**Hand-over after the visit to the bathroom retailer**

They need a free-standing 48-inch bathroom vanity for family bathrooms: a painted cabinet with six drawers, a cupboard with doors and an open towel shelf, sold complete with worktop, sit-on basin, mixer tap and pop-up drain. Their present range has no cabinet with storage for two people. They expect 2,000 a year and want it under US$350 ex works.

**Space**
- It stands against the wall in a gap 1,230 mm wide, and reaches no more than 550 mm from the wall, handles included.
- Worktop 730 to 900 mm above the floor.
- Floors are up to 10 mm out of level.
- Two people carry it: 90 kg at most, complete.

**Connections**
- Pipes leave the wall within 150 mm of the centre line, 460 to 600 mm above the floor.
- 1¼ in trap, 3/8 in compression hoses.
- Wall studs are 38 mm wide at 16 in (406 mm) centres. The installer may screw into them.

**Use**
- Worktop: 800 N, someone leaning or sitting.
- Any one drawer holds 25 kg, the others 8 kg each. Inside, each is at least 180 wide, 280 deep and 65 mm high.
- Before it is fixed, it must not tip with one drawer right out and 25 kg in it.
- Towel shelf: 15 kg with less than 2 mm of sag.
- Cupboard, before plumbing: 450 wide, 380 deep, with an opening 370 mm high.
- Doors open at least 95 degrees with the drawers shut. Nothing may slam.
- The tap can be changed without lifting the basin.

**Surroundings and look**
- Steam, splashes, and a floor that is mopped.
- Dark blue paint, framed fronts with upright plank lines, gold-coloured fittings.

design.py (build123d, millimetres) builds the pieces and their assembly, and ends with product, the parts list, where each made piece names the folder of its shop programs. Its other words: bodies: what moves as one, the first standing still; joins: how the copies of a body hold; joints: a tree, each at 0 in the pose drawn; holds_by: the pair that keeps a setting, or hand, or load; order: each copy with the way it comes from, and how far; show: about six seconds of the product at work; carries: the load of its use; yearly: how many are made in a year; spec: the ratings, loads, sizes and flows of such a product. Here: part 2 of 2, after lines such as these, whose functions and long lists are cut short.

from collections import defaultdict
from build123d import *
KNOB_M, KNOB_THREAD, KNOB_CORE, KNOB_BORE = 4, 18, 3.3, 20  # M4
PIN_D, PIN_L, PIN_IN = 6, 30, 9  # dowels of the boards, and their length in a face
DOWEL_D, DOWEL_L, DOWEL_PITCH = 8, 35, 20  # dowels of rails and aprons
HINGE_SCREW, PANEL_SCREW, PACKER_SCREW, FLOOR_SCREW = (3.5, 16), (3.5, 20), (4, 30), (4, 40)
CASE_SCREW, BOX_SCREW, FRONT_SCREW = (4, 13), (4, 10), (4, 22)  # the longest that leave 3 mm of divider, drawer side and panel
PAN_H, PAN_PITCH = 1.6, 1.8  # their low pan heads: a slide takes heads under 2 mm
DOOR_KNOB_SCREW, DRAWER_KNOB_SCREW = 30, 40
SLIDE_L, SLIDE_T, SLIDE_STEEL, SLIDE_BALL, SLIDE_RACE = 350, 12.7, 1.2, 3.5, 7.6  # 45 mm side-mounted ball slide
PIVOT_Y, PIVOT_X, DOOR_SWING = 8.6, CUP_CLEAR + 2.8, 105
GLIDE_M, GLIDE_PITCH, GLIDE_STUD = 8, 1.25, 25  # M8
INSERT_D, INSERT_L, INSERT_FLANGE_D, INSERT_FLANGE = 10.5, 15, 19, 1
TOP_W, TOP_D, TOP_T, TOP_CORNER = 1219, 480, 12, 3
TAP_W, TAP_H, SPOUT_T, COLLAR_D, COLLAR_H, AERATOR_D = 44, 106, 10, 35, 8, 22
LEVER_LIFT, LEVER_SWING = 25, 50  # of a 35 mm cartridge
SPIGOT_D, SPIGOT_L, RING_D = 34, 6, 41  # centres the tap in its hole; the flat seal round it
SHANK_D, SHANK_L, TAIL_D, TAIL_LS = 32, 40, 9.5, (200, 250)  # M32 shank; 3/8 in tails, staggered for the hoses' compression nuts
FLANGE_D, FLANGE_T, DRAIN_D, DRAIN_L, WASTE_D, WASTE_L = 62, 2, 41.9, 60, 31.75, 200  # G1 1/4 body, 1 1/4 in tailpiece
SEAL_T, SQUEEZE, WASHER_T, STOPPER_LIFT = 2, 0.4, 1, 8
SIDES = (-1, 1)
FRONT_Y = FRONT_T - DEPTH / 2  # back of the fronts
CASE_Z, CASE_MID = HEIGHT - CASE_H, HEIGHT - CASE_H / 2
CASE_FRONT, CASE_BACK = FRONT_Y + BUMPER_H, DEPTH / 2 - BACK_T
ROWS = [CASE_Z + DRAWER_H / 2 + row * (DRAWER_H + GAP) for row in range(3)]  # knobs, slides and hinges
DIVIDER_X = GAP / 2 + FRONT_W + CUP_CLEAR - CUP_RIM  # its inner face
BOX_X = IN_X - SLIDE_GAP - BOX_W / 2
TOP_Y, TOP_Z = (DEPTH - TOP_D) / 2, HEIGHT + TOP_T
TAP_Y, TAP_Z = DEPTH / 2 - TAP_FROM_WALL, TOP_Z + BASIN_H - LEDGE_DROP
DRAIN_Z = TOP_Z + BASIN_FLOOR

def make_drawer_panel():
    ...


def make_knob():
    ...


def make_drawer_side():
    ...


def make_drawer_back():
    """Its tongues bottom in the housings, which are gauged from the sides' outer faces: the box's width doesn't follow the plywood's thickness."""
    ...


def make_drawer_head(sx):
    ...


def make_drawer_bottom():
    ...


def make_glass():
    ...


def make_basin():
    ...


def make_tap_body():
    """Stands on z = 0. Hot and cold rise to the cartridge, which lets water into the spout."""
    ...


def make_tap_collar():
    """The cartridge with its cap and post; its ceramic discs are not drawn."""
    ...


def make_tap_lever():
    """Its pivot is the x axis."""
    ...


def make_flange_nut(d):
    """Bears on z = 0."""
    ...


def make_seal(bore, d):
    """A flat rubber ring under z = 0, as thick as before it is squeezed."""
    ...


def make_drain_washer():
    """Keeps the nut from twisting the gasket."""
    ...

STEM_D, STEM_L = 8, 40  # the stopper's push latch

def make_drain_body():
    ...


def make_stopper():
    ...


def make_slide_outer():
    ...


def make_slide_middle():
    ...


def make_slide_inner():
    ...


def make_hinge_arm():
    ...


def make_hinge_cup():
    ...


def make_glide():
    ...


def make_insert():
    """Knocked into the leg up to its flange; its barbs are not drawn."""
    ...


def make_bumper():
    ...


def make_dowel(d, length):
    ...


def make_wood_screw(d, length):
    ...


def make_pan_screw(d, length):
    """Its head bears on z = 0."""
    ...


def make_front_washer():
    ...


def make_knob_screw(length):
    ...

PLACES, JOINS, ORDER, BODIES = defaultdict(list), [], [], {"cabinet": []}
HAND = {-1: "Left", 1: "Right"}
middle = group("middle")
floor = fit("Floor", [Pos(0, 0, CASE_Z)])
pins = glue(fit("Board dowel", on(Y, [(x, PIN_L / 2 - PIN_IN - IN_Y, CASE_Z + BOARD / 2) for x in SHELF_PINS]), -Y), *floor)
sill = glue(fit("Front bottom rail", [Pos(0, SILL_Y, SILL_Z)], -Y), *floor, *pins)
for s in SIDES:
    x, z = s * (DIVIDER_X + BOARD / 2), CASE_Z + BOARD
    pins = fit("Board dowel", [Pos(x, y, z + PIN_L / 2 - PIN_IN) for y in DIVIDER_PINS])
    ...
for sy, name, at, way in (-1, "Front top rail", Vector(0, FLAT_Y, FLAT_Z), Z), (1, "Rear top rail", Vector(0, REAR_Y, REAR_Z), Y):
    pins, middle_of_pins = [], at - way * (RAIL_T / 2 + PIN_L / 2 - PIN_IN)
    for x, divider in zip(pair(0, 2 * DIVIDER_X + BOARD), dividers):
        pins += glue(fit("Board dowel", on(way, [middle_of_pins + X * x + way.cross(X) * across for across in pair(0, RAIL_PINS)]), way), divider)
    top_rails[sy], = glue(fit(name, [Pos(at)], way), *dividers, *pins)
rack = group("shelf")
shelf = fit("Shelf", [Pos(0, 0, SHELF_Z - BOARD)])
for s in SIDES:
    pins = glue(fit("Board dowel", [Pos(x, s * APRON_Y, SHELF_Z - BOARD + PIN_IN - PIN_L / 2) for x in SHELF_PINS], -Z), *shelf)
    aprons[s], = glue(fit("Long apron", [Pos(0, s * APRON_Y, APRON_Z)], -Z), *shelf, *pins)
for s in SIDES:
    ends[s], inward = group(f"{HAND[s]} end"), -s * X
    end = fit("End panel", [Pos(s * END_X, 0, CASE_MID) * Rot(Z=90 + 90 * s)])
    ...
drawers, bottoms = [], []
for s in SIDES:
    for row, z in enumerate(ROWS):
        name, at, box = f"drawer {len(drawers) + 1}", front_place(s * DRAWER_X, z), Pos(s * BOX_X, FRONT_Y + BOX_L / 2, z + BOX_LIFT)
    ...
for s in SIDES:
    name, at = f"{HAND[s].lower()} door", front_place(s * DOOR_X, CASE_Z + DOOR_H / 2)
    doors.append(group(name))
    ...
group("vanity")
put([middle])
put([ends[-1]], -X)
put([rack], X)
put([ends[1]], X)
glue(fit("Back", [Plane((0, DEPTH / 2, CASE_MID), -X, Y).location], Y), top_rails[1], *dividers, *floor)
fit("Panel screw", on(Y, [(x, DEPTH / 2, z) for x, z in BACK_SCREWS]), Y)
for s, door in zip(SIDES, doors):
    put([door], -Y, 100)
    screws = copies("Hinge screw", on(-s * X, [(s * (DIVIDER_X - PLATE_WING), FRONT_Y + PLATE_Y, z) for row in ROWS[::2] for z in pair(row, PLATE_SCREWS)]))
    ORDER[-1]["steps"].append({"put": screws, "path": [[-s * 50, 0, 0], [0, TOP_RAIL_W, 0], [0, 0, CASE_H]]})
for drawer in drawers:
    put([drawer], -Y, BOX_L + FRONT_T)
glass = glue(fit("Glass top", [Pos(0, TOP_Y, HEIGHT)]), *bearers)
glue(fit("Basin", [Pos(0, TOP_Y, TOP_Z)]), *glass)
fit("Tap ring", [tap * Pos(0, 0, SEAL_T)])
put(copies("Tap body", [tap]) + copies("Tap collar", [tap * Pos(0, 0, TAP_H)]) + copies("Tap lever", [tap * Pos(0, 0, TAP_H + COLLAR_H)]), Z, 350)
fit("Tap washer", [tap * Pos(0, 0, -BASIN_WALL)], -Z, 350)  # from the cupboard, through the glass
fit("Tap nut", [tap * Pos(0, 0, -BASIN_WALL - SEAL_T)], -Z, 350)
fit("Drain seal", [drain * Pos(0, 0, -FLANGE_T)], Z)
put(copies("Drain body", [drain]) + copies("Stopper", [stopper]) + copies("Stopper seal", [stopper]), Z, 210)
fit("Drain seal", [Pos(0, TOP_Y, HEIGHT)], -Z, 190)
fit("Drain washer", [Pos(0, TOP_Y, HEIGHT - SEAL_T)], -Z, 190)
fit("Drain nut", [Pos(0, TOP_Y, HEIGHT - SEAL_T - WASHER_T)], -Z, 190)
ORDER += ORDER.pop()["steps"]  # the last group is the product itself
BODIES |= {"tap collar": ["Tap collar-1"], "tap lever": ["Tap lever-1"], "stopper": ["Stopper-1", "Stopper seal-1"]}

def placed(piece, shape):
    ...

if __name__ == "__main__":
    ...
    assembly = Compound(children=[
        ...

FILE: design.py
        *placed("Drawer panel", make_drawer_panel()),  # Drawer panel
        *placed("Left drawer head", make_drawer_head(-1)),  # Left drawer head
        *placed("Right drawer head", make_drawer_head(1)),  # Right drawer head
        *placed("Drawer side", make_drawer_side()),  # Drawer side
        *placed("Drawer back", make_drawer_back()),  # Drawer back

        *placed("Drawer bottom", make_drawer_bottom()),  # Drawer bottom
        *placed("Knob", make_knob()),  # Knob
        *placed("Glass top", make_glass()),  # Glass top
        *placed("Basin", make_basin()),  # Basin
        *placed("Tap body", make_tap_body()),  # Tap body
        *placed("Tap collar", make_tap_collar()),  # Tap collar
        *placed("Tap lever", make_tap_lever()),  # Tap lever
        *placed("Tap ring", make_seal(SPIGOT_D, RING_D)),  # Tap ring
        *placed("Tap washer", make_seal(SHANK_D, SHANK_D + 16)),  # Tap washer
        *placed("Tap nut", make_flange_nut(SHANK_D)),  # Tap nut
        *placed("Drain body", make_drain_body()),  # Drain body
        *placed("Stopper", make_stopper()),  # Stopper
        *placed("Stopper seal", make_seal(STEM_D, DRAIN_D)),  # Stopper seal
        *placed("Drain seal", make_seal(DRAIN_D, DRAIN_D + 16)),  # Drain seal
        *placed("Drain washer", make_drain_washer()),  # Drain washer
        *placed("Drain nut", make_flange_nut(DRAIN_D)),  # Drain nut
        *placed("Slide outer rail", make_slide_outer()),  # Slide outer rail
        *placed("Slide middle rail", make_slide_middle()),  # Slide middle rail
        *placed("Slide inner rail", make_slide_inner()),  # Slide inner rail
        *placed("Hinge arm", make_hinge_arm()),  # Hinge arm
        *placed("Hinge cup", make_hinge_cup()),  # Hinge cup
        *placed("Glide", make_glide()),  # Glide
        *placed("Glide insert", make_insert()),  # Glide insert
        *placed("Bumper", make_bumper()),  # Bumper
        *placed("Board dowel", make_dowel(PIN_D, PIN_L)),  # Board dowel
        *placed("Rail dowel", make_dowel(DOWEL_D, DOWEL_L)),  # Rail dowel
        *placed("Hinge screw", make_wood_screw(*HINGE_SCREW)),  # Hinge screw
        *placed("Panel screw", make_wood_screw(*PANEL_SCREW)),  # Panel screw
        *placed("Packer screw", make_wood_screw(*PACKER_SCREW)),  # Packer screw
        *placed("Floor screw", make_wood_screw(*FLOOR_SCREW)),  # Floor screw
        *placed("Slide screw", make_pan_screw(*CASE_SCREW)),  # Slide screw
        *placed("Drawer screw", make_pan_screw(*BOX_SCREW)),  # Drawer screw
        *placed("Front screw", make_pan_screw(*FRONT_SCREW)),  # Front screw
        *placed("Front washer", make_front_washer()),  # Front washer
        *placed("Door knob screw", make_knob_screw(DOOR_KNOB_SCREW)),  # Door knob screw
        *placed("Drawer knob screw", make_knob_screw(DRAWER_KNOB_SCREW)),  # Drawer knob screw
    ])

NAVY, GOLD = "#06224a paint", "brass"
MADE = {
    ("beech", NAVY): ["Left front leg", "Right front leg", "Left rear leg", "Right rear leg", "Front top rail", "Rear top rail", "Front bottom rail",
                      "Long apron", "Side apron", "Front rail", "Hinge stile", "Left knob stile", "Right knob stile", "Drawer stile"],
    ("beech", "beech"): ["Corner block", "Slide packer"],
    ("MDF", NAVY): ["End panel", "Left divider", "Right divider", "Floor", "Back", "Shelf", "Door panel", "Drawer panel"],
    ("plywood", "maple"): ["Left drawer head", "Right drawer head", "Drawer side", "Drawer back", "Drawer bottom"],
    ("zinc", GOLD): ["Knob"],
}
SLIDE = {"bought": "ball-bearing drawer slide 45 x 350, full extension, soft-close, 35 kg", "material": "zinc steel", "finish": "zinc steel"}
HINGE = {"bought": "concealed cup hinge 35 mm, half crank on a 9 mm plate, soft-closing, 105 deg", "material": "mild steel", "finish": "nickel-plated steel"}
TAP = {"bought": "single-lever basin mixer tap, square, with 35 mm ceramic cartridge and 3/8 in tails", "material": "brass", "finish": GOLD}
DRAIN = {"bought": "push pop-up basin drain G1 1/4, without overflow", "material": "brass", "finish": GOLD}
RUBBER = {"material": "rubber EPDM", "finish": "black rubber"}


def thread(male, d, pitch, start, end):
    return [{"male": male, "d": d, "pitch": pitch, "from": [0, 0, start], "to": [0, 0, end]}]


def drawn(n, travel):
    """Drawer n pulled out by travel; the middle rails of its two slides go half as far."""
    return {f"drawer {n}{body}": travel / 2 for body in ("", " runners")}


JOINTS = []
for n in range(1, 7):
    drawer, runners = drawn(n, 0)
    slide = {"type": "slide", "at": [SIDES[n > 3] * BOX_X, CASE_FRONT, ROWS[(n - 1) % 3]], "axis": [0, -1, 0], "range": [0, SLIDE_L / 2]}
    JOINTS += [slide | {"name": runners, "on": "cabinet", "moves": runners}, slide | {"name": drawer, "on": runners, "moves": drawer}]
for s, n in zip(SIDES, (1, 3)):
    name = f"{HAND[s].lower()} door"
    JOINTS.append({"name": name, "type": "hinge", "on": "cabinet", "moves": name, "at": [s * (DIVIDER_X - PIVOT_X), FRONT_Y - PIVOT_Y, CASE_MID],
                   "axis": [0, 0, s], "range": [0, DOOR_SWING], "holds_by": [f"Hinge cup-{n}", f"Hinge arm-{n}"]})
for n, foot in enumerate(PLACES["Glide"], 1):  # a glide raises its corner by up to 12 mm, with 12 mm of thread still in
    JOINTS.append({"name": f"glide {n}", "type": "screw", "on": "cabinet", "moves": f"glide {n}", "at": tuple(foot.position), "axis": [0, 0, -1],
                   "pitch": GLIDE_PITCH, "range": [0, 360 * GLIDE_STUD / GLIDE_PITCH], "comes_out": True})

product = {
    "name": "48-inch bathroom vanity with vessel basin",
    "yearly": 2000,
    "pieces": {
        **{name: {"folder": name.lower().replace(" ", "_"), "material": material, "finish": finish} for (material, finish), names in MADE.items() for name in names},
        "Glass top": {"bought": "toughened black glass 1219 x 480 x 12, polished, two holes", "material": "glass", "finish": "black gloss enamel", "grams": 17500},
        "Basin": {"bought": "porcelain vessel basin 405 x 146 with tap ledge", "material": "porcelain", "finish": "white ceramic", "grams": 7700},
        "Tap body": TAP | {"grams": 950, "threads": thread(True, SHANK_D, 1.5, -SPIGOT_L, -SHANK_L)},
        "Tap collar": TAP | {"grams": 60},
        "Tap lever": TAP | {"grams": 150},
        "Tap ring": RUBBER | {"bought": "flat rubber washer 34 x 41 x 2.4"},
        "Tap washer": RUBBER | {"bought": "flat rubber washer 32 x 48 x 2.4"},
        "Tap nut": {"bought": "flanged back nut M32x1.5", "material": "brass", "finish": "brass", "threads": thread(False, SHANK_D, 1.5, 0, -10)},
        "Drain body": DRAIN | {"grams": 280, "threads": thread(True, DRAIN_D, 2.309, -FLANGE_T, -DRAIN_L)},
        "Stopper": DRAIN | {"grams": 70},
        "Stopper seal": DRAIN | RUBBER,
        "Drain seal": RUBBER | {"bought": "flat rubber washer 42 x 58 x 2.4"},
        "Drain washer": {"bought": "friction washer 42 x 58 x 1", "material": "PP", "finish": "white plastic"},
        "Drain nut": {"bought": "flanged back nut G1 1/4", "material": "brass", "finish": "brass", "threads": thread(False, DRAIN_D, 2.309, 0, -10)},
        "Slide outer rail": SLIDE | {"grams": 204},
        "Slide middle rail": SLIDE | {"grams": 193},
        "Slide inner rail": SLIDE | {"grams": 155},
        "Hinge arm": HINGE | {"grams": 55},
        "Hinge cup": HINGE | {"grams": 19},

        "Glide": {"bought": "levelling glide M8 x 25, base 24, hexagon 13, 200 kg", "material": "zinc steel", "finish": "white plastic", "grams": 14,
                  "threads": thread(True, GLIDE_M, GLIDE_PITCH, 0, GLIDE_STUD)},
        "Glide insert": {"bought": "barbed knock-in insert nut M8 x 15, flanged", "material": "zinc alloy", "finish": "zinc", "grams": 5,
                         "threads": thread(False, GLIDE_M, GLIDE_PITCH, 0, INSERT_L)},

        "Bumper": {"bought": "FOOT 10x3"},
        "Board dowel": {"bought": "wood dowel 6 x 30, beech, fluted", "material": "beech", "finish": "beech"},
        "Rail dowel": {"bought": "wood dowel 8 x 35, beech, fluted", "material": "beech", "finish": "beech"},
        **{f"{name} screw": {"bought": "WOOD {}x{}".format(*size)} for name, size in
           {"Hinge": HINGE_SCREW, "Panel": PANEL_SCREW, "Packer": PACKER_SCREW, "Floor": FLOOR_SCREW}.items()},
        **{f"{name} screw": {"bought": f"low pan-head wood screw {d} x {length}", "material": "zinc steel", "finish": "zinc steel", "threads": thread(True, d, -PAN_PITCH, 0, -length)}
           for name, (d, length) in {"Slide": CASE_SCREW, "Drawer": BOX_SCREW, "Front": FRONT_SCREW}.items()},
        "Front washer": {"bought": "large or penny washer M4, 16 x 1.2, zinc steel", "material": "mild steel", "finish": "zinc steel"},
        "Door knob screw": {"bought": f"ISO7045 M{KNOB_M}x{DOOR_KNOB_SCREW}"},
        "Drawer knob screw": {"bought": f"ISO7045 M{KNOB_M}x{DRAWER_KNOB_SCREW}"},
    },
    "bodies": BODIES,
    "joins": JOINS,
    "joints": JOINTS + [
        {"name": "heat", "type": "hinge", "on": "cabinet", "moves": "tap collar", "at": [0, TAP_Y, TAP_Z + TAP_H], "axis": [0, 0, 1], "range": [-LEVER_SWING, LEVER_SWING],
         "holds_by": ["Tap collar-1", "Tap body-1"]},
        {"name": "flow", "type": "hinge", "on": "tap collar", "moves": "tap lever", "at": [0, TAP_Y, TAP_Z + TAP_H + COLLAR_H], "axis": [-1, 0, 0], "range": [0, LEVER_LIFT],
         "holds_by": ["Tap lever-1", "Tap collar-1"]},
        {"name": "stopper", "type": "slide", "on": "cabinet", "moves": "stopper", "at": [0, TOP_Y, DRAIN_Z], "axis": [0, 0, -1], "range": [0, STOPPER_LIFT],
         "holds_by": ["Stopper-1", "Drain body-1"]},
    ],
    "order": ORDER,
    "show": [
        {"move": {"left door": 100, "right door": 100}, "seconds": 1.2},
        {"move": {"left door": 0, "right door": 0}, "seconds": 1},
        {"move": drawn(3, 200) | drawn(4, SLIDE_L), "seconds": 1.2},
        {"move": drawn(3, 0) | drawn(4, 0), "seconds": 1},
        {"move": {"stopper": STOPPER_LIFT, "flow": LEVER_LIFT, "heat": -30}, "seconds": 0.8},
        {"move": {"stopper": 0, "flow": 0, "heat": 0}, "seconds": 0.8},
    ],
    "carries": [{"on": ["Glass top-1"], "newtons": 900}, {"on": shelf, "newtons": 200}, {"on": floor, "newtons": 200},
                {"on": bottoms[:1], "newtons": 320}, {"on": bottoms[1:], "newtons": 5 * 100}],  # one drawer at its slides' rating, 10 kg in each of the others
    "spec": {"size": [TOP_W, None, None], "grams": 77500,
             "flows": [{"of": "water", "bar": 0.015, "in": [0, TOP_Y - 60, DRAIN_Z + 20], "out": [0, TOP_Y, DRAIN_Z - WASTE_L + 5],
                        "open": {"stopper": 0}, "shut": {"stopper": STOPPER_LIFT}, "bore": 6}]},
}
